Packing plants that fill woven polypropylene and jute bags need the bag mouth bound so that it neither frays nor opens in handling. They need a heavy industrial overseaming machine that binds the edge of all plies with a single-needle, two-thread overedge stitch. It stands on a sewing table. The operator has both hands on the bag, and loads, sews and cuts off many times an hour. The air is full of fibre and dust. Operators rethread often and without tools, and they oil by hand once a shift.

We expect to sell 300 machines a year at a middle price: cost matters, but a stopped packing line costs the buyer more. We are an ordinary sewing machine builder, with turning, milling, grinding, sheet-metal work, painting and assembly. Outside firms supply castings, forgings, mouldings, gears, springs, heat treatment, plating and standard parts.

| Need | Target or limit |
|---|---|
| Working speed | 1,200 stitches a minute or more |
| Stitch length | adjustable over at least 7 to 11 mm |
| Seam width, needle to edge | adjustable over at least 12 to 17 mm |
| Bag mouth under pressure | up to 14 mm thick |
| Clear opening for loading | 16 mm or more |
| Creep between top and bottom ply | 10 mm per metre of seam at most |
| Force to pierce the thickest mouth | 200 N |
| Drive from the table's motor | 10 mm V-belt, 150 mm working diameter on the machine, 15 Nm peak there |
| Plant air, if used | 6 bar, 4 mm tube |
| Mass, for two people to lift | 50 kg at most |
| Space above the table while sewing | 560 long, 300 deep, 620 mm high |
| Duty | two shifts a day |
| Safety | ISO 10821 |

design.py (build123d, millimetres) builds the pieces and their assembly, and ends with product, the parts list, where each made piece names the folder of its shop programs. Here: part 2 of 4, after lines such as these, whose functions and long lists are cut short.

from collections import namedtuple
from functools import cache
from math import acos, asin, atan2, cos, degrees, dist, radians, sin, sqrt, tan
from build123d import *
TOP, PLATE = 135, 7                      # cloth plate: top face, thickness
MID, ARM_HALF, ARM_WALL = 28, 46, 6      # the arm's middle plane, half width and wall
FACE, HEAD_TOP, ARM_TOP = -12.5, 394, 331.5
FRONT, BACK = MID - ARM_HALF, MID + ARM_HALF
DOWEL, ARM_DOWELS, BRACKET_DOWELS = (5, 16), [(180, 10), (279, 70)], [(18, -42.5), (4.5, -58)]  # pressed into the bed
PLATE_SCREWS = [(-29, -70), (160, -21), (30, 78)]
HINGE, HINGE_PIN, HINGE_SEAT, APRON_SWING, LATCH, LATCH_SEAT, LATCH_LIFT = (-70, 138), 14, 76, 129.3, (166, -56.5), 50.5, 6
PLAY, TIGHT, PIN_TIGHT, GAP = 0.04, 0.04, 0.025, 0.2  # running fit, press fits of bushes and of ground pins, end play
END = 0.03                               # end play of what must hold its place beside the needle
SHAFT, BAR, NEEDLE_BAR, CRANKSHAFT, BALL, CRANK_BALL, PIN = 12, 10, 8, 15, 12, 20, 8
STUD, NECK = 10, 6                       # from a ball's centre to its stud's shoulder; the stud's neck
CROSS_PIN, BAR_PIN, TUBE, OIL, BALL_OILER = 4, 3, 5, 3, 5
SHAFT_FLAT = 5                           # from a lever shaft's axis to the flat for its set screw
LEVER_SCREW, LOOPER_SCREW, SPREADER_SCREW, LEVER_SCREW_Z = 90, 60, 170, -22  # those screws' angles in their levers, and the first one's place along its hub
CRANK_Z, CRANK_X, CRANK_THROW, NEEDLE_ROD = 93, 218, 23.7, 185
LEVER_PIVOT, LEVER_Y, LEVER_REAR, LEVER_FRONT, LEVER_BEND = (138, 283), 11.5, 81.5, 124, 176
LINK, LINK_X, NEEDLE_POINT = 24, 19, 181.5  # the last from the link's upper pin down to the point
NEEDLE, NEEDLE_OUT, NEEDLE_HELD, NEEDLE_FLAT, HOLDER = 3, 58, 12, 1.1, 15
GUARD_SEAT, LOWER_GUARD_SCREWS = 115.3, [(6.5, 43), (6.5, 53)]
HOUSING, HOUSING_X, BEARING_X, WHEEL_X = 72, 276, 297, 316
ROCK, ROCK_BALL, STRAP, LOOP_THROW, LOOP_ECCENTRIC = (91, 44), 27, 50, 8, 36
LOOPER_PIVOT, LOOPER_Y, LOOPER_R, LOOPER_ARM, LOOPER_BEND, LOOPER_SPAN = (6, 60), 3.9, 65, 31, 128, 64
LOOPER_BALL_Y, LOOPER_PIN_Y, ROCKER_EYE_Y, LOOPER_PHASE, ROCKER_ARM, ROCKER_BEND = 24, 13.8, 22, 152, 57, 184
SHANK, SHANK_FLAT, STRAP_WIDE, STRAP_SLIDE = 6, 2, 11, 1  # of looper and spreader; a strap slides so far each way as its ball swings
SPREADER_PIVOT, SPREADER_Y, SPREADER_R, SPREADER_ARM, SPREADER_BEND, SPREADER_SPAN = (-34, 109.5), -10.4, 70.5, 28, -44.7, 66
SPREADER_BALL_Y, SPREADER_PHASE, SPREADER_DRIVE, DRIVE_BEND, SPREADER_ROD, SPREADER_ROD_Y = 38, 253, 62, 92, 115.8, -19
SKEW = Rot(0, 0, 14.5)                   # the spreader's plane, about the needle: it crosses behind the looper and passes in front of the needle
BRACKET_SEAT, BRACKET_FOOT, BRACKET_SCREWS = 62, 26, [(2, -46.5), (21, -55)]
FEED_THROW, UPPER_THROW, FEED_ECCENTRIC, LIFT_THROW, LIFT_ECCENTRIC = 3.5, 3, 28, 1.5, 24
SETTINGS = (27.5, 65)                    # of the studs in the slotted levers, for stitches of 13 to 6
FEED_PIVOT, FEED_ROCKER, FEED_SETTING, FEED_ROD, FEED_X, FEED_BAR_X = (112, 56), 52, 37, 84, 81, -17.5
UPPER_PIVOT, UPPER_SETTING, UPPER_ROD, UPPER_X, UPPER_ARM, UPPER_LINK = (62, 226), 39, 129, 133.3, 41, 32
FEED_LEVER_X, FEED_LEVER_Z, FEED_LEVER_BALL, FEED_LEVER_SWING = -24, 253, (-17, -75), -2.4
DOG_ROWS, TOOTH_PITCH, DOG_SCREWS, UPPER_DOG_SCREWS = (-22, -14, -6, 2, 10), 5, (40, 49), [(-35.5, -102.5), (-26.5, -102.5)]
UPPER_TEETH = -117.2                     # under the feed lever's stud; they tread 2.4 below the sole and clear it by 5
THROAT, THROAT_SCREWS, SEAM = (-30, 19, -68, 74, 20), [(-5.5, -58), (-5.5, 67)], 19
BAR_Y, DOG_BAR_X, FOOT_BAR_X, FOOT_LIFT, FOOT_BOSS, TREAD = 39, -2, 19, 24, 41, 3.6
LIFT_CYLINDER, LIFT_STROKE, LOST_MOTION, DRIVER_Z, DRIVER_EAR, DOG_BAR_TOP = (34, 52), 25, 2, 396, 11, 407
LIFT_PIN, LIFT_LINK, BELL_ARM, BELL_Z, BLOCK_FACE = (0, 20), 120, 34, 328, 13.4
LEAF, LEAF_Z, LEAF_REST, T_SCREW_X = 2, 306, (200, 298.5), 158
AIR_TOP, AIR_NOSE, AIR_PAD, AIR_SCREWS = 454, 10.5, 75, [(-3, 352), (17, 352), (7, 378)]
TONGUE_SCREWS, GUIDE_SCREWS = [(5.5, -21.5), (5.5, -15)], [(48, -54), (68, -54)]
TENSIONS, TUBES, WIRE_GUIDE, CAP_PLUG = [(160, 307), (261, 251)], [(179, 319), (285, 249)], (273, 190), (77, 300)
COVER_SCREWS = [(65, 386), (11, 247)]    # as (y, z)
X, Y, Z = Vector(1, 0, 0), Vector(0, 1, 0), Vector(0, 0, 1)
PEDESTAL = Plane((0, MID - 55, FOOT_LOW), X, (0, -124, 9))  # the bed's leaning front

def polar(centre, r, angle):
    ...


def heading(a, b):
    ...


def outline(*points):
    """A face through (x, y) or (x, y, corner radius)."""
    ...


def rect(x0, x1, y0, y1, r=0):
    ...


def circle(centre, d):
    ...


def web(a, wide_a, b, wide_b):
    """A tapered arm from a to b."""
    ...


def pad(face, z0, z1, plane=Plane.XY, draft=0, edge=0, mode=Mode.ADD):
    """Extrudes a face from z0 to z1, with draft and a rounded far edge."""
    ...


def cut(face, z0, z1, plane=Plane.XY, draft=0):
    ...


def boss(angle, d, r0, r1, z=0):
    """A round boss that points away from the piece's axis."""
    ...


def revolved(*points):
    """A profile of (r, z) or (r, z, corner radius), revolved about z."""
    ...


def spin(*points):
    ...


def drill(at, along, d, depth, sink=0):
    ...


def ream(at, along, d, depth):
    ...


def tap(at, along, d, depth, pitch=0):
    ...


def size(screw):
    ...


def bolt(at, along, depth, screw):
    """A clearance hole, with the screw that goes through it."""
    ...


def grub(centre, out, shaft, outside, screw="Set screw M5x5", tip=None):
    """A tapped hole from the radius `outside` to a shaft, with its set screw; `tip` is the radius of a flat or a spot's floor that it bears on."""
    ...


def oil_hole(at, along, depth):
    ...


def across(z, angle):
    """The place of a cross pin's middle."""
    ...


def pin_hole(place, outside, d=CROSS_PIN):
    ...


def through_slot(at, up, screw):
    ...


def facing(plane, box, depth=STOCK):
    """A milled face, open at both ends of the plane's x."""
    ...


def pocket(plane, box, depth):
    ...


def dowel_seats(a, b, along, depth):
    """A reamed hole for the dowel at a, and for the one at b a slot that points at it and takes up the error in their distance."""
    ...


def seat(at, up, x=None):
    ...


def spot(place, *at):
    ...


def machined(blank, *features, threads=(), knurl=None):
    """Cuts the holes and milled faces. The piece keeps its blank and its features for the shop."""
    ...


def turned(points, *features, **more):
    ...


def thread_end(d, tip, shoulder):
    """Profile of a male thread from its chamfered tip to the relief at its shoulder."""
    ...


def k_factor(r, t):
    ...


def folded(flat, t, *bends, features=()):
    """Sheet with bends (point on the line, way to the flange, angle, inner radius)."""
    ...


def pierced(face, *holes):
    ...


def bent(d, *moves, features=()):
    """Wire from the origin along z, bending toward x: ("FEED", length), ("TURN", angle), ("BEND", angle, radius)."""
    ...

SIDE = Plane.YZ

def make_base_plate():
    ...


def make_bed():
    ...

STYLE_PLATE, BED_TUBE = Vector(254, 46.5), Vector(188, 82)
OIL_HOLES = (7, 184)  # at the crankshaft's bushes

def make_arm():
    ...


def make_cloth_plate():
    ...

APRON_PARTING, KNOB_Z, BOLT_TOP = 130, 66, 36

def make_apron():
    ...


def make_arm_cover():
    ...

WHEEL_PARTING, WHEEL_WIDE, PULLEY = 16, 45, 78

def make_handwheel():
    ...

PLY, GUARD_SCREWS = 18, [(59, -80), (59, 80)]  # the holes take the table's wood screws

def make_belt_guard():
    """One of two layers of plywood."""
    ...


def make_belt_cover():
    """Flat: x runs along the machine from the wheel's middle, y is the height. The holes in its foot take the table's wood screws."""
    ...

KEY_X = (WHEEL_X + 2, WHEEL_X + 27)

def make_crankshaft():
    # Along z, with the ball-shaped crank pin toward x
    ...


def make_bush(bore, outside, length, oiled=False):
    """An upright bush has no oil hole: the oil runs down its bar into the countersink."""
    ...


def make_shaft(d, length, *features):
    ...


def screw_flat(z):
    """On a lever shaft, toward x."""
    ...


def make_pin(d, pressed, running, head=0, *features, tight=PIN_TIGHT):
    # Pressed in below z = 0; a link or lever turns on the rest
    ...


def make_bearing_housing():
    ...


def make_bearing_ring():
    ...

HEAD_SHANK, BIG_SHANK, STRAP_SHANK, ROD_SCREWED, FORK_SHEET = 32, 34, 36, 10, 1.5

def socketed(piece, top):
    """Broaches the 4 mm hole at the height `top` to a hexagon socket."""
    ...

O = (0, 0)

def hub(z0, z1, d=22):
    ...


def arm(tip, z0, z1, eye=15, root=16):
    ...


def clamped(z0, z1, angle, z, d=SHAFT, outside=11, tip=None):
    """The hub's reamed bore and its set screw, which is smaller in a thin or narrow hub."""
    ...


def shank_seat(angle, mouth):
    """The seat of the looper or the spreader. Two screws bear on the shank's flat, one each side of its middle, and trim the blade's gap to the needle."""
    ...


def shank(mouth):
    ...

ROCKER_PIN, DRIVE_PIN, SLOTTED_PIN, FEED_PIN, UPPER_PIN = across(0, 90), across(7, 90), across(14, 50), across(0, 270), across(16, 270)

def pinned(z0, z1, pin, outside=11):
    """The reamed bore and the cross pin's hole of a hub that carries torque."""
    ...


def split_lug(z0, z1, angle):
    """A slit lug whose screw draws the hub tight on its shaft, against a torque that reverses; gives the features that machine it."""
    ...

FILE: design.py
@cache
def make_needle_holder():
    # Its screw passes through the bar's wall and bears on the needle's flat
    r = HOLDER / 2
    return turned([(0, 0), (r - 0.5, 0), (r, 0.5), (r, 7.5), (r - 0.5, 8), (0, 8)], ream((0, 0, 8), -Z, NEEDLE_BAR, 9), grub((0, 0, 4), X, NEEDLE_BAR, r, "Set screw M4x6", NEEDLE_FLAT))


@cache
def make_lower_guard():
    # The needle's point runs in its notch under the looper; it is set 0.05 behind the needle
    back = NEEDLE / 2 + 0.05
    flat = outline((-4, -5, 2), (3, -4, 1), (3, -1.9), (-2.2, -1.9, 1), (-2.2, back, 1), (4, back), (4, 8), (12, 20, 6), (12, 58, 3), (1, 58, 3), (1, 20, 6), (-4, 8, 6))
    return folded(flat, 4, features=[bolt((*at, 4), -Z, 5, "Button screw M4x10") for at in LOWER_GUARD_SCREWS])


@cache
def make_lift_link():
    return folded(rect(-7, LIFT_LINK + 7, -7, 7, 7), 4, features=[ream((0, 0, 4), -Z, PIN, 5), ream((LIFT_LINK, 0, 4), -Z, PIN, 5)._replace(sink=PIN + 2.6)])


@cache
def make_bell_crank_pin():
    # Its sunk head keeps the lift link on the bell crank, clear of the needle lever
    a, b, end = (PIN + PIN_TIGHT) / 2, (PIN - PLAY) / 2, 4 + GAP
    return turned([(0, -4), (a - 0.25, -4), (a, -3.4), (a, -0.5), (b, 0), (b, end - 1.2), (b + 1, end - 0.2), (b + 1, end), (0, end)])


@cache
def make_bell_crank():
    # Turns on the foot's bar and lifts the dog's bar while the needle is down, so that foot and dog tread in turn
    toe = DOG_BAR_X - FOOT_BAR_X
    flat = pierced(outline((toe - 9, 8.5, 8), (8.5, 8.5, 8), (8.5, -BELL_ARM - 8.5, 8), (-8.5, -BELL_ARM - 8.5, 8), (-8.5, -8.5, 5), (toe - 9, -8.5, 8)), rect(toe - 5.5, toe + 5, -4.1, 4.1, 4.1))
    return folded(flat, 4, features=[ream((0, y, 4), -Z, PIN, 5) for y in (0, -BELL_ARM)])


@cache
def make_bar_block():
    with BuildPart() as p:
        pad(outline((-10, 10, 9.9), (10, 10, 9.9), (10, -BLOCK_FACE, 2), (-10, -BLOCK_FACE, 2)), -8, 8)
    return machined(p.part, *clamped(-8, 8, 135, 0, BAR, 10), ream((0, -BLOCK_FACE, 0), Y, PIN, 12))


@cache
def make_looper_rocker():
    tip, face = polar(O, ROCKER_ARM, ROCKER_BEND), LOOPER_BALL_Y - ROCKER_EYE_Y
    with BuildPart() as p:
        pad(web(O, 20, tip, 12), face - 3, face + 1)
        cut(circle(O, 76), face - 3, face - 2)  # room for the spreader's strap
        cut(circle(tip, 28), face, face + 1)  # and for the link
        hub(-6.6, 17.6)
        pad(circle(tip, 15), face - 8, face)
        boss(0, 13, 0, ROCK_BALL - STUD)
    return machined(p.part, ream((0, 0, 17.6), -Z, SHAFT, 25), ream((*tip, face), -Z, PIN, 9), tap((ROCK_BALL - STUD, 0, 0), -X, 6, 14), oil_hole((0, 11, 8), -Y, 6))


@cache
def make_spreader_rocker():
    with BuildPart() as p:
        hub(-8, 7.2)
        boss(180, 13, 0, ROCK_BALL - STUD)
        clamp = split_lug(-8, 7.2, 0)
    return machined(p.part, *pinned(-8, 7.2, ROCKER_PIN), *clamp, tap((STUD - ROCK_BALL, 0, 0), X, 6, 14))


@cache
def make_spreader_driver():
    with BuildPart() as p:
        hub(-4, 15)
        arm((SPREADER_DRIVE, 0), -4, 4, 13)
        clamp = split_lug(-4, 15, 180)
    return machined(p.part, *pinned(-4, 15, DRIVE_PIN), *clamp, tap((SPREADER_DRIVE, 0, 4), -Z, 6, 10))


@cache
def make_upper_driver():
    with BuildPart() as p:
        hub(-11.8, 21, 24)
        arm((UPPER_ARM, 0), -4, 4, 13, 13)
        pad(circle((-9, 0), 16), -4, 12, edge=2)
    return machined(p.part, *clamped(-11.8, 21, 180, 2, outside=17), pin_hole(UPPER_PIN, 12), tap((UPPER_ARM, 0, 4), -Z, 6, 10))


@cache
def make_looper_lever():
    back, eye = LOOPER_Y - 12 + END, LOOPER_Y - LOOPER_PIN_Y
    with BuildPart() as p:
        hub(eye + 1, -1)
        pad(web(O, 18, (LOOPER_ARM, 0), 12), eye + 1, eye + 4.5)
        pad(circle((LOOPER_ARM, 0), 14), eye, eye + 4.5)
        pad(web(O, 14, polar(O, 26, LOOPER_BEND), 10), -6.5, -1.5)
        pad(Rot(0, 0, LOOPER_BEND) * rect(22, 40, -6, 8, 2), -6.5, 5)
    return machined(p.part, pocket(Plane((0, 0, back), X, -Z), (-11.5, 11.5, -11.5, 11.5, 11.5), 1), *clamped(back, -1, LOOPER_SCREW, -4.5, tip=SHAFT_FLAT),
                    ream((LOOPER_ARM, 0, eye + 4.5), -Z, PIN, 6), *shank_seat(LOOPER_BEND, 40))


def bow(r0, r1, a0, a1):
    """The part of a ring about the origin between two angles."""
    with BuildSketch() as s:
        with BuildLine():
            for r in (r0, r1):
                CenterArc(O, r, a0, a1 - a0)
            for a in (a0, a1):
                Line(polar(O, r0, a), polar(O, r1, a))
        make_face()
    return s.face()


LOOPER_BACK, LOOPER_BLADE, GROOVE, SCARF = -2, 2.2, 1.1, 1.6  # the blade's faces; depths of the thread's groove and of the scarf for the spreader
LOOPER_EYE, LOOPER_HEEL = polar(O, LOOPER_R - 0.5, 4.5 - LOOPER_SPAN), polar(O, LOOPER_R - 0.5, 0)
THREAD_GROOVE = bow(LOOPER_R - 1.2, LOOPER_R + 0.2, 4.5 - LOOPER_SPAN, 0)


@cache
def make_looper():
    # About its lever's pivot, with the shank along x; the blade's upper face passes 0.2 behind the needle
    # The thread lies in the groove from heel to eye, leaves the eye at the back and bridges the scarf, through which the spreader's inner prong passes under it
    on = lambda r, a: polar(O, LOOPER_R + r, -a)
    along = lambda a: Plane(on(0, a), -Y.rotate(Axis.Z, -a), -X.rotate(Axis.Z, -a))
    with BuildPart() as p:
        shank(40)
        pad(outline((40, -4), (46, -4, 2), (52, -3, 4), (LOOPER_R + 1.6, -3), (LOOPER_R + 1.6, 4, 3), (40, 4)), -3.5, LOOPER_BLADE)
        pad(rect(40, 46, -4, 4), 0, 3.5)
        with BuildSketch(Plane.XY.offset(LOOPER_BACK)):
            with BuildLine():
                ThreePointArc(on(1.5, 2), on(1.5, 28), on(1.5, LOOPER_SPAN - 7))
                ThreePointArc(on(1.5, LOOPER_SPAN - 7), on(1.2, LOOPER_SPAN - 3.5), on(0.3, LOOPER_SPAN))
                Line(on(0.3, LOOPER_SPAN), on(-0.4, LOOPER_SPAN))
                ThreePointArc(on(-0.4, LOOPER_SPAN), on(-2.4, LOOPER_SPAN - 4.5), on(-3.8, LOOPER_SPAN - 12))
                ThreePointArc(on(-3.8, LOOPER_SPAN - 12), on(-4, 27), on(-4.2, 2))
                Line(on(-4.2, 2), on(1.5, 2))
            make_face()
        extrude(amount=LOOPER_BLADE - LOOPER_BACK)
        cut(outline((-5.5, LOOPER_BACK), (1, LOOPER_BACK), (1, LOOPER_BLADE - 0.1), (0, LOOPER_BLADE - 0.4)), -6, 6, along(LOOPER_SPAN))  # point
        cut(outline((10, LOOPER_BACK), (8.5, LOOPER_BACK + SCARF, 1.5), (-8, LOOPER_BACK + SCARF, 3), (-12, LOOPER_BACK)), -6, 8, along(LOOPER_SPAN - 16))
        cut(THREAD_GROOVE, LOOPER_BLADE - GROOVE, LOOPER_BLADE)
    return machined(p.part, drill((*LOOPER_EYE, LOOPER_BLADE), -Z, 1.6, 5), drill((*LOOPER_HEEL, LOOPER_BLADE), -Z, 2, 7))


@cache
def make_spreader_lever():
    # Its shaft runs through the whole hub; two set screws at right angles keep it from rocking
    ball, back, middle = polar(O, SPREADER_ARM, SPREADER_BEND), BRACKET_ENDS[0] - END, 1.9
    with BuildPart() as p:
        hub(-3.5, back + 1)
        arm(ball, -3.5, 3.5, 13)
        pad(web(O, 14, (34, 0), 10), -3, 3)
        pad(rect(30, 48, -8, 8, 2), -5, 5)
    return machined(p.part, facing(Plane.XY.offset(back), (-12, 12, -12, 12), 1), *clamped(-3.5, back, SPREADER_SCREW, middle, tip=SHAFT_FLAT),
                    grub(Z * middle, Y.rotate(Axis.Z, SPREADER_SCREW), SHAFT, 11), tap((*ball, 3.5), -Z, 6, 9), *shank_seat(0, 48))


BLADE, HOOK = (-6.5, -8.5), (-12.3, -13.8)  # the needle passes between them
BOW = [(SPREADER_R - 2.5, -8.2), (SPREADER_R + 3.5, -6.7), (SPREADER_R + 3.5, -10.3), (SPREADER_R - 2.5, -10.8)]  # its section fills the way between the looper's back and the looper's lever
FORK_HEAD = 13.5                         # degrees from the fork's root back to the bow
FORK = Plane(polar(O, SPREADER_R, SPREADER_SPAN), Y.rotate(Axis.Z, SPREADER_SPAN), X.rotate(Axis.Z, SPREADER_SPAN))

@cache
def make_spreader():
    # About its lever's pivot, with the shank along x and the fork's root at the end of the span
    # The inner prong is bevelled to the front and the outer one to the rear, so that they pass on either side of a thread that lies along the looper's back
    # The hook holds the thread's rear leg behind the needle. It is one piece with the spreader and not screwed on
    root = lambda *points: [polar(O, SPREADER_R + r, SPREADER_SPAN + a) for r, a in points]
    with BuildPart() as p:
        shank(48)
        pad(outline((48, -4.5), (54, -4.5, 2), (60, -3.5, 4), (SPREADER_R + 3.6, -3.5), (SPREADER_R + 3.6, 3.5), (60, 3.5, 4), (54, 4.5, 2), (48, 4.5)), -3.5, 3.5)
        pad(rect(SPREADER_R - 2.7, SPREADER_R + 3.6, -3.5, 3.5), 0, -10.3)
        add(Solid.revolve(Plane.XZ * outline(*BOW), SPREADER_SPAN - FORK_HEAD + 1.5, Axis.Z))
        pad(outline(*root((3.3, -FORK_HEAD), (3.3, 0), (3.9, 3.2), (3.2, 3.2), (0.7, 0), (-0.4, 0), (-2, 4.5), (-2.6, 4.5), (-2.3, 0), (-2.3, -FORK_HEAD))), *BLADE)
        cut(outline((0, BLADE[1]), (6, BLADE[1]), (6, BLADE[0] - 0.4)), -4, 0, FORK)
        cut(outline((-1, BLADE[0]), (4.5, BLADE[0]), (4.5, BLADE[1] + 0.4)), 0.2, 5, FORK)
        pad(outline(*root((0, -FORK_HEAD), (2, 2 - FORK_HEAD), (2, -0.3), (-0.5, -1.5), (-2.2, -0.3), (-2.2, -FORK_HEAD))), BLADE[1], HOOK[1])
    return machined(p.part, pocket(FORK.offset(-4), (-14, 4, HOOK[0], BLADE[1], 1.9), 7))


THREAD_TUBE, BRACKET_ENDS = (-16, 0), (7.5, 55.5)

@cache
def make_spreader_bracket():
    # About the spreader's pivot, with z = 0 in the lever's middle
    inside = lambda *at: spot(SPREADER_AXIS.inverse(), *at)
    post, screws = inside(*PLATE_SCREWS[0], TOP - PLATE), [inside(*at, BRACKET_SEAT + 9) for at in BRACKET_SCREWS]
    low, z0, z1 = BRACKET_SEAT - SPREADER_PIVOT[1], BRACKET_ENDS[0] + 0.3, BRACKET_ENDS[1] - 0.3  # the bushes stand proud and take the thrust
    with BuildPart() as p:
        hub(z0, z1, 24)
        pad(outline((-21, -5, 4), (-6, -5), (-6, post.Y + 1, 1), (-17, post.Y + 1, 1), (-21, 5, 6)), 43, z1)
        pad(outline((-8, -8), (10, low - 1, 4), (49, low - 1), (49, low + 9, 2), (17, low + 9, 2), (9, -6)), 36, z1)
        pad(outline((15, low - 1), (49, low - 1), (49, low + 9, 2), (15, low + 9, 2)), BRACKET_FOOT, 36)
    return machined(p.part, facing(Plane((0, low, 0), X, -Y), (6, 51, BRACKET_FOOT - 2, 58), 1), facing(Plane((0, post.Y, 0), X, Y), (-23, -4, -59, -39), 1), ream((0, 0, z1), -Z, 16, 49),
                    drill((*THREAD_TUBE, z1), -Z, TUBE + 0.1, 14), tap(post, -Y, 5, 10), *[bolt(at, -Y, 10, "Cap screw M6x18") for at in screws],
                    *dowel_seats(*[inside(*at, BRACKET_SEAT) for at in BRACKET_DOWELS], Y, 10), *[oil_hole((0, 12, z), -Y, 5) for z in (BRACKET_ENDS[0] + 12, BRACKET_ENDS[1] - 12)])


@cache
def make_slotted_lever():
    """Where the ball stud is clamped in the slot sets the stitch length."""
    with BuildPart() as p:
        hub(0, 24, 24)
        pad(rect(0, 80, -8, 8, 8), 0, 7)
        cut(rect(SETTINGS[0] - 3.3, SETTINGS[1] + 3.3, -3.3, 3.3, 3.3), 0, 7)
    return machined(p.part, *pinned(0, 24, SLOTTED_PIN, 12))


@cache
def make_feed_rocker():
    # z = 0 is the middle of the feed bar
    with BuildPart() as p:
        hub(-19, 19)
        for side in (1, -1):
            arm((FEED_ROCKER, 0), *sorted((7.2 * side, 18 * side)), 20)
        pad(rect(24, 32, -5, 5, 3), -8, 8)
    return machined(p.part, *pinned(-19, 19, FEED_PIN), ream((FEED_ROCKER, 0, 18), -Z, BAR, 37), grub((FEED_ROCKER, 0, 12.6), X, BAR, 10))


BAR_DROP, DOG_SEAT, FEED_BAR_WIDE = 15, 119, 14  # the fork's middle under the feed bar's pin; the height of the dog's seat
BAR_WICK = seat((MID - FEED_PIVOT[0], DOG_SEAT - FEED_PIVOT[1] - FEED_ROCKER, 0), Y)


@cache
def make_feed_bar():
    # About its pin; the fork rides on the lift eccentric, whose rims guide its ground sides
    # The feed dog covers the wick's hole, so the wick is oiled through the left side, behind the apron
    top, r = DOG_SEAT - FEED_PIVOT[1] - FEED_ROCKER, LIFT_ECCENTRIC / 2
    with BuildPart() as p:
        pad(circle(O, 20), -7, 7)
        pad(outline((0, 6), (-50, 6, 6), (-55, top + 1), (-93, top + 1), (-93, 1 - BAR_DROP + r - 2), (-65, -BAR_DROP + r - 1, 9), (-65, -BAR_DROP - r + 1, 9), (-93, -BAR_DROP - r + 1), (-93, -BAR_DROP - r - 6, 2),
                    (-56, -BAR_DROP - r - 6, 12), (-48, -6, 10), (0, -6)), -7, 7)
    return machined(p.part, pocket(Plane.XY.offset(-7.5), (-108, -64, -BAR_DROP - r, -BAR_DROP + r, 10), 15), facing(Plane((0, top, 0), X, Y), (-96, -52, -10, 10), 1),
                    ream((0, 0, 7), -Z, BAR, 15), *[tap((y - FEED_PIVOT[0], top, 0), -Y, 4, 8) for y in DOG_SCREWS], oil_hole((0, 10, 0), -Y, 6), oil_hole(BAR_WICK.position, -Y, 15),
                    oil_hole(BAR_WICK.position - (0, 5, FEED_BAR_WIDE / 2), Z, FEED_BAR_WIDE / 2))


def teeth(y0, y1, tip, root):
    """Saw teeth that lean to the rear; tip(y) is their height, root the depth below it."""
    return [q for k in range(round((y1 - y0) / TOOTH_PITCH)) for y in [y0 + k * TOOTH_PITCH] for q in ((y, tip(y) - root), (y + 3.8, tip(y + 4)), (y + 4.4, tip(y + 4)))] + [(y1, tip(y1) - root)]


def rows(gap, end):
    """The feed dog's rows as (x, y0, y1). They break off beside the needle, and the last has no front half: the edge guide stands there for narrow seams."""
    return [(x, *ys) for k, x in enumerate(DOG_ROWS) for ys in ([(-end, end)] if k < 2 else [(gap, end), (-end, -gap)][:1 if x == DOG_ROWS[-1] else 2])]


@cache
def make_feed_dog():
    """z = 0 is its seat on the feed bar."""
    left, right, tips = DOG_ROWS[0] - 2.5, DOG_ROWS[-1] + 2.5, TOP - 0.5 - DOG_SEAT
    floor = 9.6  # between the rows; it stays under the throat plate's ribs
    with BuildPart() as p:
        pad(outline((left, -35), (DOG_ROWS[-2] + 2.5, -35), (DOG_ROWS[-2] + 2.5, -15), (-11.5, -15, 1), (-11.5, 15, 1), (right, 15), (right, 35), (left, 35)), 7.4, floor)
        pad(rect(left, -11.5, 22, 55, 2), -1, 10.2)
        for x, y0, y1 in rows(15, 35):
            pad(outline((y1, floor), (y0, floor), *teeth(y0, y1, lambda y: tips, 2)), x - 2.5, x + 2.5, SIDE)
    return machined(p.part, facing(Plane((0, 0, 0), Y, -Z), (20, 57, -28, -8), 1), *[bolt((FEED_BAR_X, y, 10.2), -Z, 11, "Countersunk screw M4x16") for y in DOG_SCREWS])


@cache
def make_throat_plate():
    slots = [rect(x - 2.9, x + 2.9, y0, y1, 1.5) for x, y0, y1 in rows(6, 44)]
    return folded(pierced(rect(*THROAT), *slots, rect(-2.5, 30, -2.5, 2.5, 2.5)), 3, features=[bolt((*at, 3), -Z, 4, "Countersunk screw M4x8") for at in THROAT_SCREWS])


# ---------------------------------------------------------------- upper feed and presser
@cache
def make_feed_lever():
    with BuildPart() as p:
        hub(-12, 5, 19)
        loft([Plane((u, v, 0), X, Y) * rect(-w, w, -4.5, 4.5, 4) for u, v, w in ((0, 0, 7), (-30, -88, 5.5))])
        pad(circle(FEED_LEVER_BALL, 13), -6, 4)
        pad(rect(-41, -21, -106.7, -86, 2), -5, 5)
        cut(rect(-42, -20, -110, -98), 3, 5)
    return machined(p.part, ream((0, 0, 5), -Z, BAR, 18), tap((*FEED_LEVER_BALL, -6), Z, 6, 12), *[bolt((*at, -5), Z, 9, "Cap screw M4x12") for at in UPPER_DOG_SCREWS], oil_hole((0, 9.5, -3.5), -Y, 6))


@cache
def make_upper_dog():
    with BuildPart() as p:
        pad(outline((-53, -109.4), (-8, -109.4), *reversed(teeth(-53, -8, lambda y: UPPER_TEETH + (y + 28) ** 2 / 300, -2))), -1, 13)
        pad(rect(-41, -21, -112.4, -98.5, 2), 3, 8)
    return machined(p.part, *[tap((*at, 3), Z, 4, 7) for at in UPPER_DOG_SCREWS])


YOKE_FACE = FEED_LEVER_X + 5 + GAP - DOG_BAR_X


@cache
def make_yoke():
    """Clamped on the dog's bar; it slides on the foot's bar, which keeps it from turning."""
    far = FOOT_BAR_X - DOG_BAR_X
    with BuildPart() as p:
        pad(rect(-9.5, far + 9.5, -9.5, 9.5, 9.5), -8, 8, edge=1)
        boss(180, 13, 0, -YOKE_FACE)
    return machined(p.part, *clamped(-8, 8, 255, 0, BAR, 9.5), ream((far, 0, 8), -Z, BAR, 17)._replace(sink=BAR + 3), tap((YOKE_FACE, 0, 0), X, 8, 16.4))


@cache
def make_bar_guide():
    """Clamped on the foot's bar; the leaf spring bears on its top. Its slot slides on the dog's bar and keeps the foot from turning."""
    far, r = DOG_BAR_X - FOOT_BAR_X, BAR / 2
    with BuildPart() as p:
        pad(circle(O, 20), -16, 0)
        pad(rect(far - 9.5, 9.5, -9.5, 9.5, 9.5), -16, -10)
    return machined(p.part, *clamped(-16, 0, 135, -5, BAR, 10), pocket(Plane((far, 0, -9.5), X, -Z), (-r - 0.5, r + 0.5, -r, r, r), 6.5))


@cache
def make_feed_stud():
    r = (BAR - PLAY) / 2
    return socketed(turned([*thread_end(8, -10, 0), (r, 0), (r, 17.4), (8.5, 17.4), (8.5, 20.5), (7.5, 21.5), (0, 21.5)], drill((0, 0, 21.5), -Z, 4, 4), threads=[(8, -10, -2)]), 21.5)


FOOT_BAR_LOW, FOOT_BAR_TOP = TOP + FOOT_BOSS - 22, DRIVER_Z + DRIVER_EAR + 7
BAR_PINS = [Pos(FOOT_BAR_X, BAR_Y) * across(z, angle) for z, angle in ((FOOT_BAR_LOW + 12, 0), (DRIVER_Z + 6, 130))]  # through the foot and the driver


@cache
def make_presser_foot():
    """z = 0 is the sole."""
    with BuildPart() as p:
        pad(outline((-54, 8), (-32, 0, 40), (42, 0, 14), (56, 8), (54, 12.5), (41, 5, 9), (-31.5, 5, 35), (-52.5, 12.5)), -31, 15, SIDE)
        pad(outline((-31, -54, 7), (9.5, -54, 7), (9.5, 0), (15, 0), (15, 56, 7), (-31, 56, 7)), -1, 14, mode=Mode.INTERSECT)
        cut(rect(-26, -10, -21, 48, 2), -1, 14)
        cut(outline((-4, -4, 3), (4, -4, 2), (4, -10), (20, -10), (20, 26), (4, 26, 3), (4, 4, 2), (-4, 4, 3)), -1, 14)
        pad(outline((0, 28, 2), (29, 29, 7), (29, 49, 7), (8, 49, 4), (0, 40, 3)), 4, 16)
        pad(circle((FOOT_BAR_X, BAR_Y), 18), 15, FOOT_BOSS)
    return machined(p.part, ream((FOOT_BAR_X, BAR_Y, FOOT_BOSS), -Z, BAR, 22.5), pin_hole(Pos(0, 0, -TOP) * BAR_PINS[0], 9, BAR_PIN), *[tap((*at, 5), -Z, 3, 6) for at in TONGUE_SCREWS])


@cache
def make_tongue():
    return folded(outline((1.5, -25, 2), (9.5, -25, 2), (9.5, -11, 2), (9, 4, 6), (8, 19, 0.5), (6.5, 19, 0.5), (4.5, 2, 6), (4.5, -10.5, 1), (1.5, -12, 1)), 1.5, ((0, -9.3), Y, -30, 1.5), ((0, -1.1), Y, 30, 1.5),
                  features=[bolt((*at, 1.5), -Z, 2, "Button screw M3x6") for at in TONGUE_SCREWS])


@cache
def make_driver():
    """Pinned on the foot's bar. Its ear slides freely on the lift cylinder's rod, whose nuts pick it up."""
    ear, top = (LIFT_CYLINDER[0] - FOOT_BAR_X, LIFT_CYLINDER[1] - BAR_Y), DRIVER_EAR + 7
    with BuildPart() as p:
        pad(circle(O, 18), 0, top)
        pad(web(O, 17, ear, 17), DRIVER_EAR, top)
        pad(circle(ear, 20), DRIVER_EAR, top)
    return machined(p.part, ream((0, 0, top), -Z, BAR, top + 1), pin_hole(Pos(-FOOT_BAR_X, -BAR_Y, -DRIVER_Z) * BAR_PINS[1], 9, BAR_PIN), drill((*ear, top), -Z, 12, 8))


@cache
def make_rod_end():
    """On the air spring's rod. It only presses on the dog's bar, so the two need not be in line."""
    flats = [facing(Plane((0, 0, 2.7), way, -Z), (-4, 4, 6.5, 10.5), 2.7) for way in (X, -X)]  # for a 13 mm spanner
    return turned([(0, 0), (7, 0), (7.5, 0.5), (7.5, 2.5), (5.5, 2.5), (5.5, 5.5), (5, 6), (0, 6)], tap((0, 0, 6), -Z, 6, 8), *flats)


LEAF_BEND = 176


@cache
def make_leaf_spring():
    # Its slot lies round the foot's bar and its tail on the rest's pin; it has no hole under the T-screw, where it is bent most
    flat = pierced(outline((7, -11, 4), (110, -14), (207, -14, 5), (207, 14, 5), (110, 14), (7, 11, 4)), rect(10.5, 26, -5.5, 5.5, 5.5), rect(LEAF_REST[0] - 3.5, LEAF_REST[0] + 3.5, -1.8, 1.8, 1.8))
    return folded(flat, LEAF, ((LEAF_BEND, 0), X, -8, 10))


@cache
def make_spring_rest():
    return make_pin(PIN, 20, 30, 0, pin_hole(across(58 - BAR_Y, 90), PIN / 2, BAR_PIN), tight=0.02)  # a lighter press, for grey iron


@cache
def make_t_screw():
    return turned([*thread_end(6, 0, 62), (4.5, 62), (4.5, 75), (3.5, 76), (0, 76)], ream((4.5, 0, 70.5), -X, 3, 10), threads=[(6, 0, 60)])


@cache
def make_knurled_nut(d, neck):
    r = d / 2
    return turned([(0, 0), (neck / 2, 0), (neck / 2, 3), (r - 0.5, 3), (r, 3.5), (r, 8.5), (r - 0.5, 9), (0, 9)], tap((0, 0, 9), -Z, 6, 11), knurl=(d, 3.5, 8.5))


# ---------------------------------------------------------------- covers, guards and thread parts
@cache
def make_face_cover():
    """Flat: x runs toward the operator from the needle, y is the height."""
    line, end = 84.4, 136.5
    flat = pierced(outline((-71, 254, 5), (-50, 254, 2), (-50, 287, 10.9), (-28, 287, 10.9), (-28, 239, 4), (16, 239, 4), (16, 269, 3), (end, 271, 7), (end, 350, 7), (75, 351, 6), (22, 395, 6), (-71, 395, 6)),
                   *[circle((42, z), 9) for z in (286, 311, 336, 356)], *[circle(at, 9.5) for at in ((103, 298.5), (103, 323.5), (122.5, 311))], circle((-COVER_SCREWS[1][0], COVER_SCREWS[1][1]), 4.5))
    corner = Vector(1, 0, 1).normalized()
    return folded(flat, 1.5, ((line, 0), X, -90, 3), features=[bolt((-COVER_SCREWS[0][0], COVER_SCREWS[0][1], 1.5), -Z, 2, "Button screw M4x8"),
                                                              *[drill(Vector(81.5, z, -3) + corner * 5, -corner, 9, 7) for z in (286, 311, 336)]])


@cache
def make_finger_guard():
    flat = pierced(outline((-17, 281, 5), (-17, 222, 20), (-13, 214, 10), (-13, 174, 5), (52, 174, 10), (52, 191, 10), (33, 204, 6), (33, 251, 3), (10, 251, 6), (-3, 281, 5)),
                   rect(-13.3, -8.7, 244.7, 276, 2.3), *[rect(-7, 11, z - 4, z + 4, 4) for z in (183, 195, 207)], rect(30, 45, 179.5, 188.5, 4.5))
    return folded(flat, 1.5, ((19.6, 0), X, -90, 2), features=[through_slot((-COVER_SCREWS[1][0], COVER_SCREWS[1][1], 1.5), Z, "Button screw M4x8")])


GUIDE = 3
GUIDE_DROP = GUIDE * (2 - radians(45) * (1 + k_factor(GUIDE, GUIDE)))  # from the bend line to the foot's underside


@cache
def make_edge_guide():
    """Flat: x runs toward the operator, y is the height over the bend."""
    flat = pierced(outline((12, -12, 2), (42, -12, 4), (42, -66, 11), (66, -66, 11), (66, 3.4), (86, 3.4, 2), (86, 51, 11), (60, 51, 6), (50, 30, 10), (12, 22, 4)), rect(51.2, 56.8, -58, -20, 2.8))
    return folded(flat, GUIDE, ((0, 0), -Y, -90, GUIDE), ((70.7, 0), X, -55, 8), features=[through_slot((-y, GUIDE - GUIDE_DROP, SEAM + GUIDE - x), Y, "Button screw M5x10") for x, y in GUIDE_SCREWS])


@cache
def make_air_bracket():
    """Flat: x as in the product, y from the bars' centres to the rear."""
    line, end = 36.4, 143
    flat = pierced(outline((-15, -16, 12), (30, -16, 14), (50, 4, 14), (50, line + 14), (40, line + 24, 5), (40, end, 5), (-12, end, 5), (-12, line + 24, 5), (-15, line + 14)),
                   circle((DOG_BAR_X, 0), 16.2))
    return folded(flat, 5, ((0, line), Y, -90, 6), features=[drill((LIFT_CYLINDER[0], LIFT_CYLINDER[1] - BAR_Y, 5), -Z, 22.2, 6, 23),
                                                             *[bolt((x, AIR_PAD + 5 - BAR_Y, z - AIR_TOP + 5), -Y, 6, "Cap screw M5x12") for x, z in AIR_SCREWS]])


@cache
def make_style_plate():
    return folded(rect(-28, 28, -19.5, 19.5, 4), 0.8, features=[bolt((x, 0, 0.8), -Z, 1, "Button screw M2.5x5") for x in (-25, 25)])


@cache
def make_needle_guard():
    r = (12 + TIGHT) / 2  # pressed in until its collar sits on the head and takes a knock
    return turned([(0, -10), (5.7, -10), (r, -9.4), (r, 0), (9.5, 0), (9.5, 1.2), (9.2, 1.5), (6, 1.5), (6, 92.5), (5.5, 93), (0, 93)], drill((0, 0, -10), Z, 9, 92), drill((0, -6, 85), Y, 6, 13))


@cache
def make_plug(head, oil_hole=False):
    r = (20 + TIGHT) / 2
    dome = [(r, 0), (head / 2, 0), (head / 2, 2), (head / 2 - 5, 4.5, 8), (0, 4.5)] if head else [(r, -0.4), (r - 0.4, 0), (0, 0)]
    return turned([(0, -5), (r - 0.4, -5), (r, -4.3), *dome], *[drill((0, 0, 0), -Z, 3, 6)] * oil_hole)


@cache
def make_tension_post():
    return turned([*thread_end(6, -11, 0), (6, 0), (6, 8), (3, 8), (3, 51.3), (2.3, 52), (0, 52)], drill((6, 0, 4), -X, 2.5, 13), threads=[(6, -11, -2), (6, 52, 30)])


DISC = [(3.2, 0), (8, 0, 4), (14, 2.6), (14, 3.7), (7.8, 1, 3), (3.2, 1)]


@cache
def make_tension_disc():
    return turned(DISC)


@cache
def make_guide_tube():
    with BuildPart() as p:
        pad(circle(O, 10), 0, 14)
        pad(circle((-7.5, 10), 8.5), -2, 37, SIDE)
    return machined(p.part, bolt((0, 0, 14), -Z, 15, "Button screw M4x20"), drill((37, -7.5, 10), -X, 5, 40))


@cache
def make_eyelet():
    r = (5 - PLAY) / 2
    with BuildPart() as p:
        Sphere(7)
        pad(circle(O, 2 * r), -35, 0)
    return machined(p.part, drill((7, 0, 0), -X, 5, 14))


@cache
def make_take_up():
    # The needle thread falls on its bar in the lower half of the stroke, and the last loop is drawn in
    return bent(6, ("FEED", 26), ("BEND", 50, 8), ("FEED", 20), ("TURN", 180), ("BEND", 50, 8), ("FEED", 45), ("TURN", 45), ("BEND", 90, 8), ("FEED", 14))


@cache
def make_wire_guide():
    return bent(2, ("FEED", 4), ("BEND", 180, 3.2), ("FEED", 26), ("TURN", 90), ("BEND", 90, 3), ("FEED", 5), ("BEND", 180, 3.5), ("FEED", 2), features=[through_slot((3.2, 1, 4), Y, "Button screw M4x8")])


@cache
def make_lever_shaft(length):
    r = (SHAFT - PLAY) / 2
    return turned([(0, -3), (8.5, -3), (9, -2.5), (9, 0), (r, 0), (r, length - 0.5), (r - 0.5, length), (0, length)], screw_flat(53))


@cache
def make_hinge_pin():
    r, run = (HINGE_PIN - PLAY) / 2, TOP - 2.3 - HINGE_SEAT
    return turned([(0, -23), (r - 0.5, -23), (r, -22.5), (r, run), (r + 2, run + 2), (r + 2, run + 2.3), (0, run + 2.3)])


@cache
def make_bolt():
    r = (PIN - PLAY) / 2
    return turned([(0, -19.5), (1, -19.5), (r, -18.1), (r, BOLT_TOP), (0, BOLT_TOP)], tap((r, 0, 0), -X, 4, 10))

@cache
def make_knob():
    return turned([*thread_end(4, -6, 0), (2.5, 0), (2.5, 10), (6, 18), (6, 21), (5, 22), (0, 22)], threads=[(4, -6, -2)])


@cache
def make_ring(outside, bore, length):
    """A tube, a coil spring as fitted, a washer, a bearing's ring or the oiler's glass."""
    with BuildPart() as p:
        pad(pierced(circle(O, outside), circle(O, bore)), 0, length)
    return p.part


# ---------------------------------------------------------------- bought parts
def hexagon(flats):
    return outline(*[polar(O, flats / 2 / cos(radians(30)), 60 * k) for k in range(6)])


@cache
def make_screw(name):
    d, length = size(name)
    with BuildPart() as p:
        head, top = {"Cap": ([(1.5 * d + 1, 0), (1.5 * d + 1, d)], d), "Button": ([(1.9 * d, 0), (1.9 * d, 0.1 * d), (d, 0.55 * d)], 0.55 * d),
                     "Countersunk": ([(d, -0.62 * d), (2.24 * d, 0)], 0), "Set": ([], 0), "Spot": ([], 0)}[name.split()[0]]
        point = [(0.35 * d, -length), (0.35 * d, d / 2 - length), (d / 2, 0.6 * d - length)] if name.startswith("Spot") else [(0.4 * d, -length), (d / 2, 0.1 * d - length)]
        spin((0, -length), *point, *([] if name.startswith("Countersunk") else [(d / 2, 0)]), *[(w / 2, z) for w, z in head], (0, top))
        cut(hexagon(0.55 * d), top, top - 0.4 * d)
    return p.part


@cache
def make_nut(d, flats, high):
    with BuildPart() as p:
        pad(pierced(hexagon(flats), circle(O, d)), 0, high)
    return p.part


@cache
def make_key():
    with BuildPart() as p:
        pad(rect(*KEY_X, -2.5, 2.5, 2.5), 4.5, 9.5, Plane((0, 0, 0), Z, X))
    return p.part


@cache
def make_dowel(d, length):
    with BuildPart() as p:
        pad(circle(O, d), 0, length)
    return p.part


@cache
def make_ball_oiler():
    """z = 0 is its mouth."""
    with BuildPart() as p:
        pad(circle(O, BALL_OILER), 0, BALL_OILER)
        cut(circle(O, OIL), 0, 0.5)
    return p.part

@cache
def make_needle():
    with BuildPart() as p:
        spin((0, 0), (NEEDLE / 2, 7, 10), (NEEDLE / 2, NEEDLE_OUT + NEEDLE_HELD), (0, NEEDLE_OUT + NEEDLE_HELD))
        cut(rect(-0.5, 0.5, 6, 10, 0.5), -2, 2, Plane.XZ)
        cut(rect(-0.45, 0.45, -2, -0.6), 8, NEEDLE_OUT - 4)  # the thread's long and short grooves
        cut(rect(-0.45, 0.45, 0.6, 2), 8, 22)
        cut(rect(NEEDLE_FLAT, 2, -2, 2), NEEDLE_OUT + 1, NEEDLE_OUT + 7)
    return p.part


M5, G18 = (5, 0.8, 4), (9.73, 0.907, 6)  # port threads M5 and G1/8: diameter, pitch, a fitting's length


def make_air_cylinder(nose, rod, steps, ports, thread):
    """z = 0 is its mounting face."""
    with BuildPart() as p:
        spin((rod / 2 + 0.05, -AIR_NOSE), (nose / 2, -AIR_NOSE), (nose / 2, 0), *steps, (0, steps[-1][1]), (0, 50), (rod / 2 + 0.05, 50))
        for at, out in ports:
            r, deep = thread[0] / 2, thread[2] + 0.5
            add(seat(at, out) * revolved((0, -deep), (r, -deep), (r, 0), (r + 3, 0), (r + 3, 3), (0, 3)), mode=Mode.SUBTRACT)
    return p.part


@cache
def make_fitting(thread, elbow=True):
    with BuildPart() as p:
        pad(circle(O, thread[0]), -thread[2], 0)
        pad(hexagon(round(thread[0] + 3)), 0, 3)
        pad(circle(O, 9 if elbow else 4), 3, 13 if elbow else 9, edge=1.5)
        if elbow:
            boss(0, 8, 0, 15, 8.5)
    return p.part


@cache
def make_oiler():
    with BuildPart() as p:
        spin((0, -8), (5, -8), (5, 0), (7, 0), (7, 10), (9, 12), (9, 31), (21, 32), (21, 36), (4.5, 36), (4.5, 69), (21, 69), (21, 73), (14, 76, 8), (6, 82), (4, 82), (4, 84), (6.5, 84), (6.5, 99), (3, 99), (3, 104), (0, 104))
        pad(hexagon(17), 2, 10)
        cut(circle((0, 21), 9), -10, 10, Plane.XZ)
        pad(rect(-4, 6, 102, 111.5, 3), -3, 3, Plane.XZ)
        pad(circle((-14, 0), 8), 73, 82, edge=2)
    return p.part


# ---------------------------------------------------------------- the linkages, with the needle rising through mid-stroke
def swing(pivot, r, other, length, way):
    """The angle of a lever whose end lies `length` from `other`."""
    d = dist(pivot, other)
    return heading(pivot, other) + way * degrees(acos((r * r + d * d - length * length) / (2 * r * d)))


def front(pivot, y, angle=0):
    """On an axis that points at the operator; pivot is (x, z)."""
    return seat((pivot[0], y, pivot[1]), -Y, X) * Rot(0, 0, angle)


def side(x, pivot, angle=0):
    """On an axis along the machine; pivot is (y, z)."""
    return seat((x, *pivot), X, Y) * Rot(0, 0, angle)


def head_at(ball, other, stud):
    """A shell on its ball: its shank points at `other`, its faces lie across the stud."""
    up = (ball - other).normalized()
    return seat(ball, up, stud.cross(up))


CRANK, FLIP = (MID, CRANK_Z), Rot(180, 0, 0)
CRANK_AT = side(0, CRANK)
CRANK_PIN = Vector(CRANK_X, MID + CRANK_THROW, CRANK_Z)
NEEDLE_LEVER = front(LEVER_PIVOT, LEVER_Y, swing(LEVER_PIVOT, LEVER_REAR, (CRANK_X, CRANK_Z), sqrt(NEEDLE_ROD ** 2 - (CRANK_PIN.Y - LEVER_Y) ** 2), 1))
NEEDLE_BALL, LEVER_TIP, LIFT_AT = spot(NEEDLE_LEVER, LEVER_REAR, 0, 0), spot(NEEDLE_LEVER, *polar(O, LEVER_FRONT, LEVER_BEND), -4.5), spot(NEEDLE_LEVER, *LIFT_PIN, -4.5)
LINK_LEAN = degrees(acos((LINK_X - LEVER_TIP.X) / LINK))
CONNECTION_Z = LEVER_TIP.Z + LINK * sin(radians(LINK_LEAN))
POINT_Z = CONNECTION_Z - NEEDLE_POINT
bell_angle = swing((FOOT_BAR_X, BELL_Z), BELL_ARM, (LIFT_AT.X, LIFT_AT.Z), LIFT_LINK, -1) + 90
BELL_CRANK = front((FOOT_BAR_X, BELL_Z), BAR_Y - BLOCK_FACE - GAP, bell_angle)
BELL_PIN = BELL_CRANK * Pos(0, -BELL_ARM, 4)
BLOCKS = [Pos(DOG_BAR_X, BAR_Y, BELL_Z + (DOG_BAR_X - FOOT_BAR_X) * tan(radians(bell_angle))), Pos(FOOT_BAR_X, BAR_Y, BELL_Z)]


def strap_drive(phase, ball_y, way):
    """The eccentric's place, the strap's place and the rocker's angle; way is the side of the rock shaft on which the ball stands."""
    centre = polar(CRANK, LOOP_THROW, phase)
    z = centre[1] - sqrt(STRAP ** 2 - (centre[0] - ball_y) ** 2)
    x = ROCK[0] + way * sqrt(ROCK_BALL ** 2 - (z - ROCK[1]) ** 2)
    return (side(ROCK[0] + way * (ROCK_BALL - 0.8) - STRAP_WIDE / 2 - STRAP_SLIDE, centre, phase), head_at(Vector(x, ball_y, z), Vector(x, *centre), X),
            way * degrees(asin((z - ROCK[1]) / ROCK_BALL)))


LOOPER_ECCENTRIC, LOOPER_STRAP, looper_rock = strap_drive(LOOPER_PHASE, LOOPER_BALL_Y, 1)
SPREADER_ECCENTRIC, SPREADER_STRAP, spreader_rock = strap_drive(SPREADER_PHASE, SPREADER_BALL_Y, -1)
LOOPER_ROCKER, SPREADER_ROCKER = front(ROCK, LOOPER_BALL_Y, looper_rock), front(ROCK, SPREADER_BALL_Y, spreader_rock)
rocker_tip = polar(ROCK, ROCKER_ARM, looper_rock + ROCKER_BEND)
looper_angle = swing(LOOPER_PIVOT, LOOPER_ARM, rocker_tip, LINK, 1)
looper_tip = polar(LOOPER_PIVOT, LOOPER_ARM, looper_angle)
LOOPER_LEVER = front(LOOPER_PIVOT, LOOPER_Y, looper_angle)
SPREADER_DRIVER = front(ROCK, SPREADER_ROD_Y - STUD - 4, spreader_rock + DRIVE_BEND) * FLIP
DRIVE_STUD, SPREADER_AXIS = SPREADER_DRIVER * Pos(SPREADER_DRIVE, 0, 4 + STUD), SKEW * front(SPREADER_PIVOT, SPREADER_Y)
drive_ball = (SPREADER_AXIS.inverse() * DRIVE_STUD).position - Z * (3.5 + STUD)
SPREADER_LEVER = SPREADER_AXIS * Rot(0, 0, swing(O, SPREADER_ARM, tuple(drive_ball)[:2], sqrt(SPREADER_ROD ** 2 - drive_ball.Z ** 2), -1) - SPREADER_BEND)
SPREADER_STUD = SPREADER_LEVER * Pos(*polar(O, SPREADER_ARM, SPREADER_BEND), 3.5 + STUD)

feed_centre, upper_centre, lift_centre = polar(CRANK, FEED_THROW, 180), polar(CRANK, UPPER_THROW, 90), polar(CRANK, LIFT_THROW, 180)
feed_angle = swing(FEED_PIVOT, FEED_SETTING, feed_centre, FEED_ROD, -1)
feed_pin = polar(FEED_PIVOT, FEED_ROCKER, feed_angle)
FEED_BAR = side(FEED_BAR_X, feed_pin, heading(lift_centre, feed_pin) - degrees(asin(BAR_DROP / dist(lift_centre, feed_pin))))
FEED_DOG = FEED_BAR * side(FEED_BAR_X, (FEED_PIVOT[0], FEED_PIVOT[1] + FEED_ROCKER)).inverse() * Pos(0, 0, DOG_SEAT)
SLOTTED = [side(FEED_X + STUD, FEED_PIVOT, feed_angle), side(UPPER_X + STUD, UPPER_PIVOT, swing(UPPER_PIVOT, UPPER_SETTING, upper_centre, UPPER_ROD, -1))]
SLOT_STUDS = [place * Pos(r, 0, -STUD) * FLIP for place, r in zip(SLOTTED, (FEED_SETTING, UPPER_SETTING))]
FEED_STRAPS = [side(x, centre, heading(centre, tuple(stud.position)[1:])) for x, centre, stud in zip((FEED_X, UPPER_X), (feed_centre, upper_centre), SLOT_STUDS)]
FEED_LEVER = side(FEED_LEVER_X, (BAR_Y, FEED_LEVER_Z), FEED_LEVER_SWING)
FEED_LEVER_STUD = FEED_LEVER * Pos(*FEED_LEVER_BALL, -6 - STUD) * FLIP
UPPER_DRIVER = side(FEED_LEVER_X - 2, UPPER_PIVOT, swing(UPPER_PIVOT, UPPER_ARM, tuple(FEED_LEVER_STUD.position)[1:], UPPER_LINK, 1)) * FLIP
UPPER_STUD = UPPER_DRIVER * Pos(UPPER_ARM, 0, 4 + STUD)
FEED_ROCKER_AT = side(FEED_BAR_X, FEED_PIVOT, feed_angle)
ROCK_SHAFTS = {"spreader rocker": (front(ROCK, 70, spreader_rock), [SPREADER_ROCKER * ROCKER_PIN, SPREADER_DRIVER * DRIVE_PIN]),
               "feed rocker": (side(-91.2, FEED_PIVOT, feed_angle), [FEED_ROCKER_AT * FEED_PIN, SLOTTED[0] * SLOTTED_PIN]),
               "upper rocker": (SLOTTED[1] * Pos(0, 0, -47 - UPPER_X - STUD), [UPPER_DRIVER * UPPER_PIN, SLOTTED[1] * SLOTTED_PIN])}


def make_rock_shaft(body, length):
    place, pins = ROCK_SHAFTS[body]
    return make_shaft(SHAFT, length, *[pin_hole(place.inverse() * pin, SHAFT / 2) for pin in pins])


BIG_END = head_at(CRANK_PIN, NEEDLE_BALL, X)
HEADS = [head_at(NEEDLE_BALL, CRANK_PIN, X), *[head_at(stud.position, strap.position, X) for stud, strap in zip(SLOT_STUDS, FEED_STRAPS)],
         head_at(DRIVE_STUD.position, SPREADER_STUD.position, Y), head_at(SPREADER_STUD.position, DRIVE_STUD.position, Y)]
BALL_LINK = head_at(FEED_LEVER_STUD.position, UPPER_STUD.position, X)
CAPS = [*HEADS, BALL_LINK, BALL_LINK * Pos(0, 0, -UPPER_LINK) * FLIP, LOOPER_STRAP, SPREADER_STRAP]
ROD_ENDS = [place * Pos(0, 0, -HEAD_SHANK) * FLIP for place in HEADS] + [BIG_END * Pos(0, 0, -BIG_SHANK) * FLIP] + [place * Pos(STRAP_SHANK, 0, 0) * Rot(0, 90, 0) for place in FEED_STRAPS]
RODS = [(place * Pos(0, 0, -ROD_SCREWED), centres - HEAD_SHANK - other + 2 * ROD_SCREWED)
        for place, centres, other in zip(ROD_ENDS, (NEEDLE_ROD, FEED_ROD, UPPER_ROD, SPREADER_ROD), (BIG_SHANK, STRAP_SHANK, STRAP_SHANK, HEAD_SHANK))]

HOME = Location()
LOOPER, THREAD_WAY = LOOPER_LEVER * Rot(0, 0, LOOPER_BEND), SPREADER_AXIS * Pos(*THREAD_TUBE, BRACKET_ENDS[1] - 70)
FEED_ECCENTRICS = [side(x + 5 + GAP, centre, phase) * FLIP for x, centre, phase in ((FEED_X, feed_centre, 180), (UPPER_X, upper_centre, 90))]
DISCS = [place * Pos(0, 0, STRAP_WIDE + 2 * STRAP_SLIDE) for place in (LOOPER_ECCENTRIC, SPREADER_ECCENTRIC)]
LIFT_ECCENTRIC_AT, BEARING = side(FEED_BAR_X - FEED_BAR_WIDE / 2 - END, lift_centre, 180), side(BEARING_X, CRANK)
ECCENTRICS = [*zip((LOOPER_ECCENTRIC, SPREADER_ECCENTRIC, *FEED_ECCENTRICS, LIFT_ECCENTRIC_AT), (LOOP_THROW, LOOP_THROW, FEED_THROW, UPPER_THROW, LIFT_THROW))]
SHAFT_COLLARS = [side(-91.2, FEED_PIVOT, 90), side(34.2, UPPER_PIVOT, 270), side(81, FEED_PIVOT, 45)]
TUBE_PLACES = [front(TUBES[0], FRONT, 45), front(TUBES[1], FRONT - 1, 45), PEDESTAL.location * Pos(BED_TUBE) * Rot(0, 0, 55)]
POSTS = [front(at, FRONT) for at in TENSIONS]
SMALL_PORTS, LARGE_PORTS = [((-10.5, 0, 10), -X), ((0, 10.2, 62), Y)], [((0, 12.5, 12.5), Y), ((0, 0, 79), Z)]
SMALL_CYLINDER, LARGE_CYLINDER = Pos(DOG_BAR_X, BAR_Y, AIR_TOP), Pos(*LIFT_CYLINDER, AIR_TOP)
LIFT_NUT = DRIVER_Z + DRIVER_EAR - LOST_MOTION  # the face that picks up the driver
ELBOWS = [cylinder * seat(at, out, X) for cylinder, (at, out) in zip((LARGE_CYLINDER, SMALL_CYLINDER, LARGE_CYLINDER), (LARGE_PORTS[1], SMALL_PORTS[1], LARGE_PORTS[0]))]

# ---------------------------------------------------------------- the pieces: shape, material and finish, and each copy's body and place
PAINT = "#c9cbc8 paint"
IRON, PAINTED, CAST, BRONZE = ("cast iron", PAINT), ("structural steel S355", PAINT), ("steel C45", "blackened steel"), ("phosphor bronze", "bronze")
GROUND, TURNED, BLACK, SHEET = ("hardened shaft steel", "steel"), ("steel C45", "steel"), ("free-cutting steel 11SMnPb30", "blackened steel"), ("steel DC01", "blackened steel")
HARD, TOOL, BLACK_TOOL, SPRING = ("case-hardening steel 16MnCr5", "steel"), ("tool steel O1", "polished steel"), ("tool steel O1", "blackened steel"), ("spring steel", "blackened steel")
PLATE_STEEL, BRASS = ("mild steel S235", "blackened steel"), ("brass C260", "brass")
ROD_BODIES, TENSION_BODIES = ["needle rod", "feed rod", "upper rod", "spreader rod"], ["needle tension", "looper tension"]
F = "frame"


def fixed(*places):
    return [(F, place) for place in places]


MADE = {
    "Base plate": (make_base_plate, IRON, fixed(HOME)),
    "Bed": (make_bed, IRON, fixed(HOME)),
    "Arm": (make_arm, IRON, fixed(HOME)),
    "Cloth plate": (make_cloth_plate, IRON, fixed(HOME)),
    "Apron": (make_apron, IRON, [("apron", HOME)]),
    "Arm cover": (make_arm_cover, IRON, fixed(Pos(0, 0, ARM_TOP))),
    "Handwheel": (make_handwheel, IRON, [("crank", side(WHEEL_X, CRANK))]),
    "Belt guard": (make_belt_guard, ("plywood", "plywood"), fixed(*[Pos(WHEEL_X - 3, MID, z) for z in (0, PLY)])),
    "Belt cover": (make_belt_cover, SHEET, fixed(*[Pos(WHEEL_X + WHEEL_WIDE / 2, MID, 0) * Rot(0, 0, turn) * front(O, -93) for turn in (0, 180)])),
    "Crankshaft": (make_crankshaft, ("alloy steel 42CrMo4", "steel"), [("crank", CRANK_AT)]),
    "Crank bush": (lambda: make_bush(CRANKSHAFT, 20, 28, True), BRONZE, fixed(*[side(x - 14, CRANK, angle) for x, angle in zip(OIL_HOLES, (-90, 0))])),
    "Shaft bush": (lambda: make_bush(SHAFT, 16, 24, True), BRONZE, fixed(
        *[front(pivot, y, angle) for pivot, ys, angle in ((LOOPER_PIVOT, (36, 60), 90), (ROCK, (6.2, 70.2), 0)) for y in ys],
        *[SPREADER_AXIS * Pos(0, 0, BRACKET_ENDS[0] + z) for z in (24, 0)], *[front(LEVER_PIVOT, y) for y in (2, 74)],
        *[side(x, pivot, angle) for pivot, xs, angle in ((FEED_PIVOT, (-81, 56.8), 0), (UPPER_PIVOT, (-14, 10, 175), -90)) for x in xs])),
    "Bar bush": (lambda: make_bush(BAR, 14, 22), BRONZE, fixed(*[Pos(x, BAR_Y, z) for x, z in ((DOG_BAR_X, 220), (FOOT_BAR_X, TOP + FOOT_BOSS + FOOT_LIFT), (DOG_BAR_X, HEAD_TOP - 22), (FOOT_BAR_X, HEAD_TOP - 22))])),
    "Needle bush": (lambda: make_bush(NEEDLE_BAR, 12, 16), BRONZE, fixed(Pos(0, 0, 244.5), Pos(0, 0, HEAD_TOP - 26))),
    "Bearing housing": (make_bearing_housing, BLACK, fixed(side(HOUSING_X, CRANK))),

    "Bearing ring": (make_bearing_ring, SHEET, fixed(BEARING * Pos(0, 0, 11))),
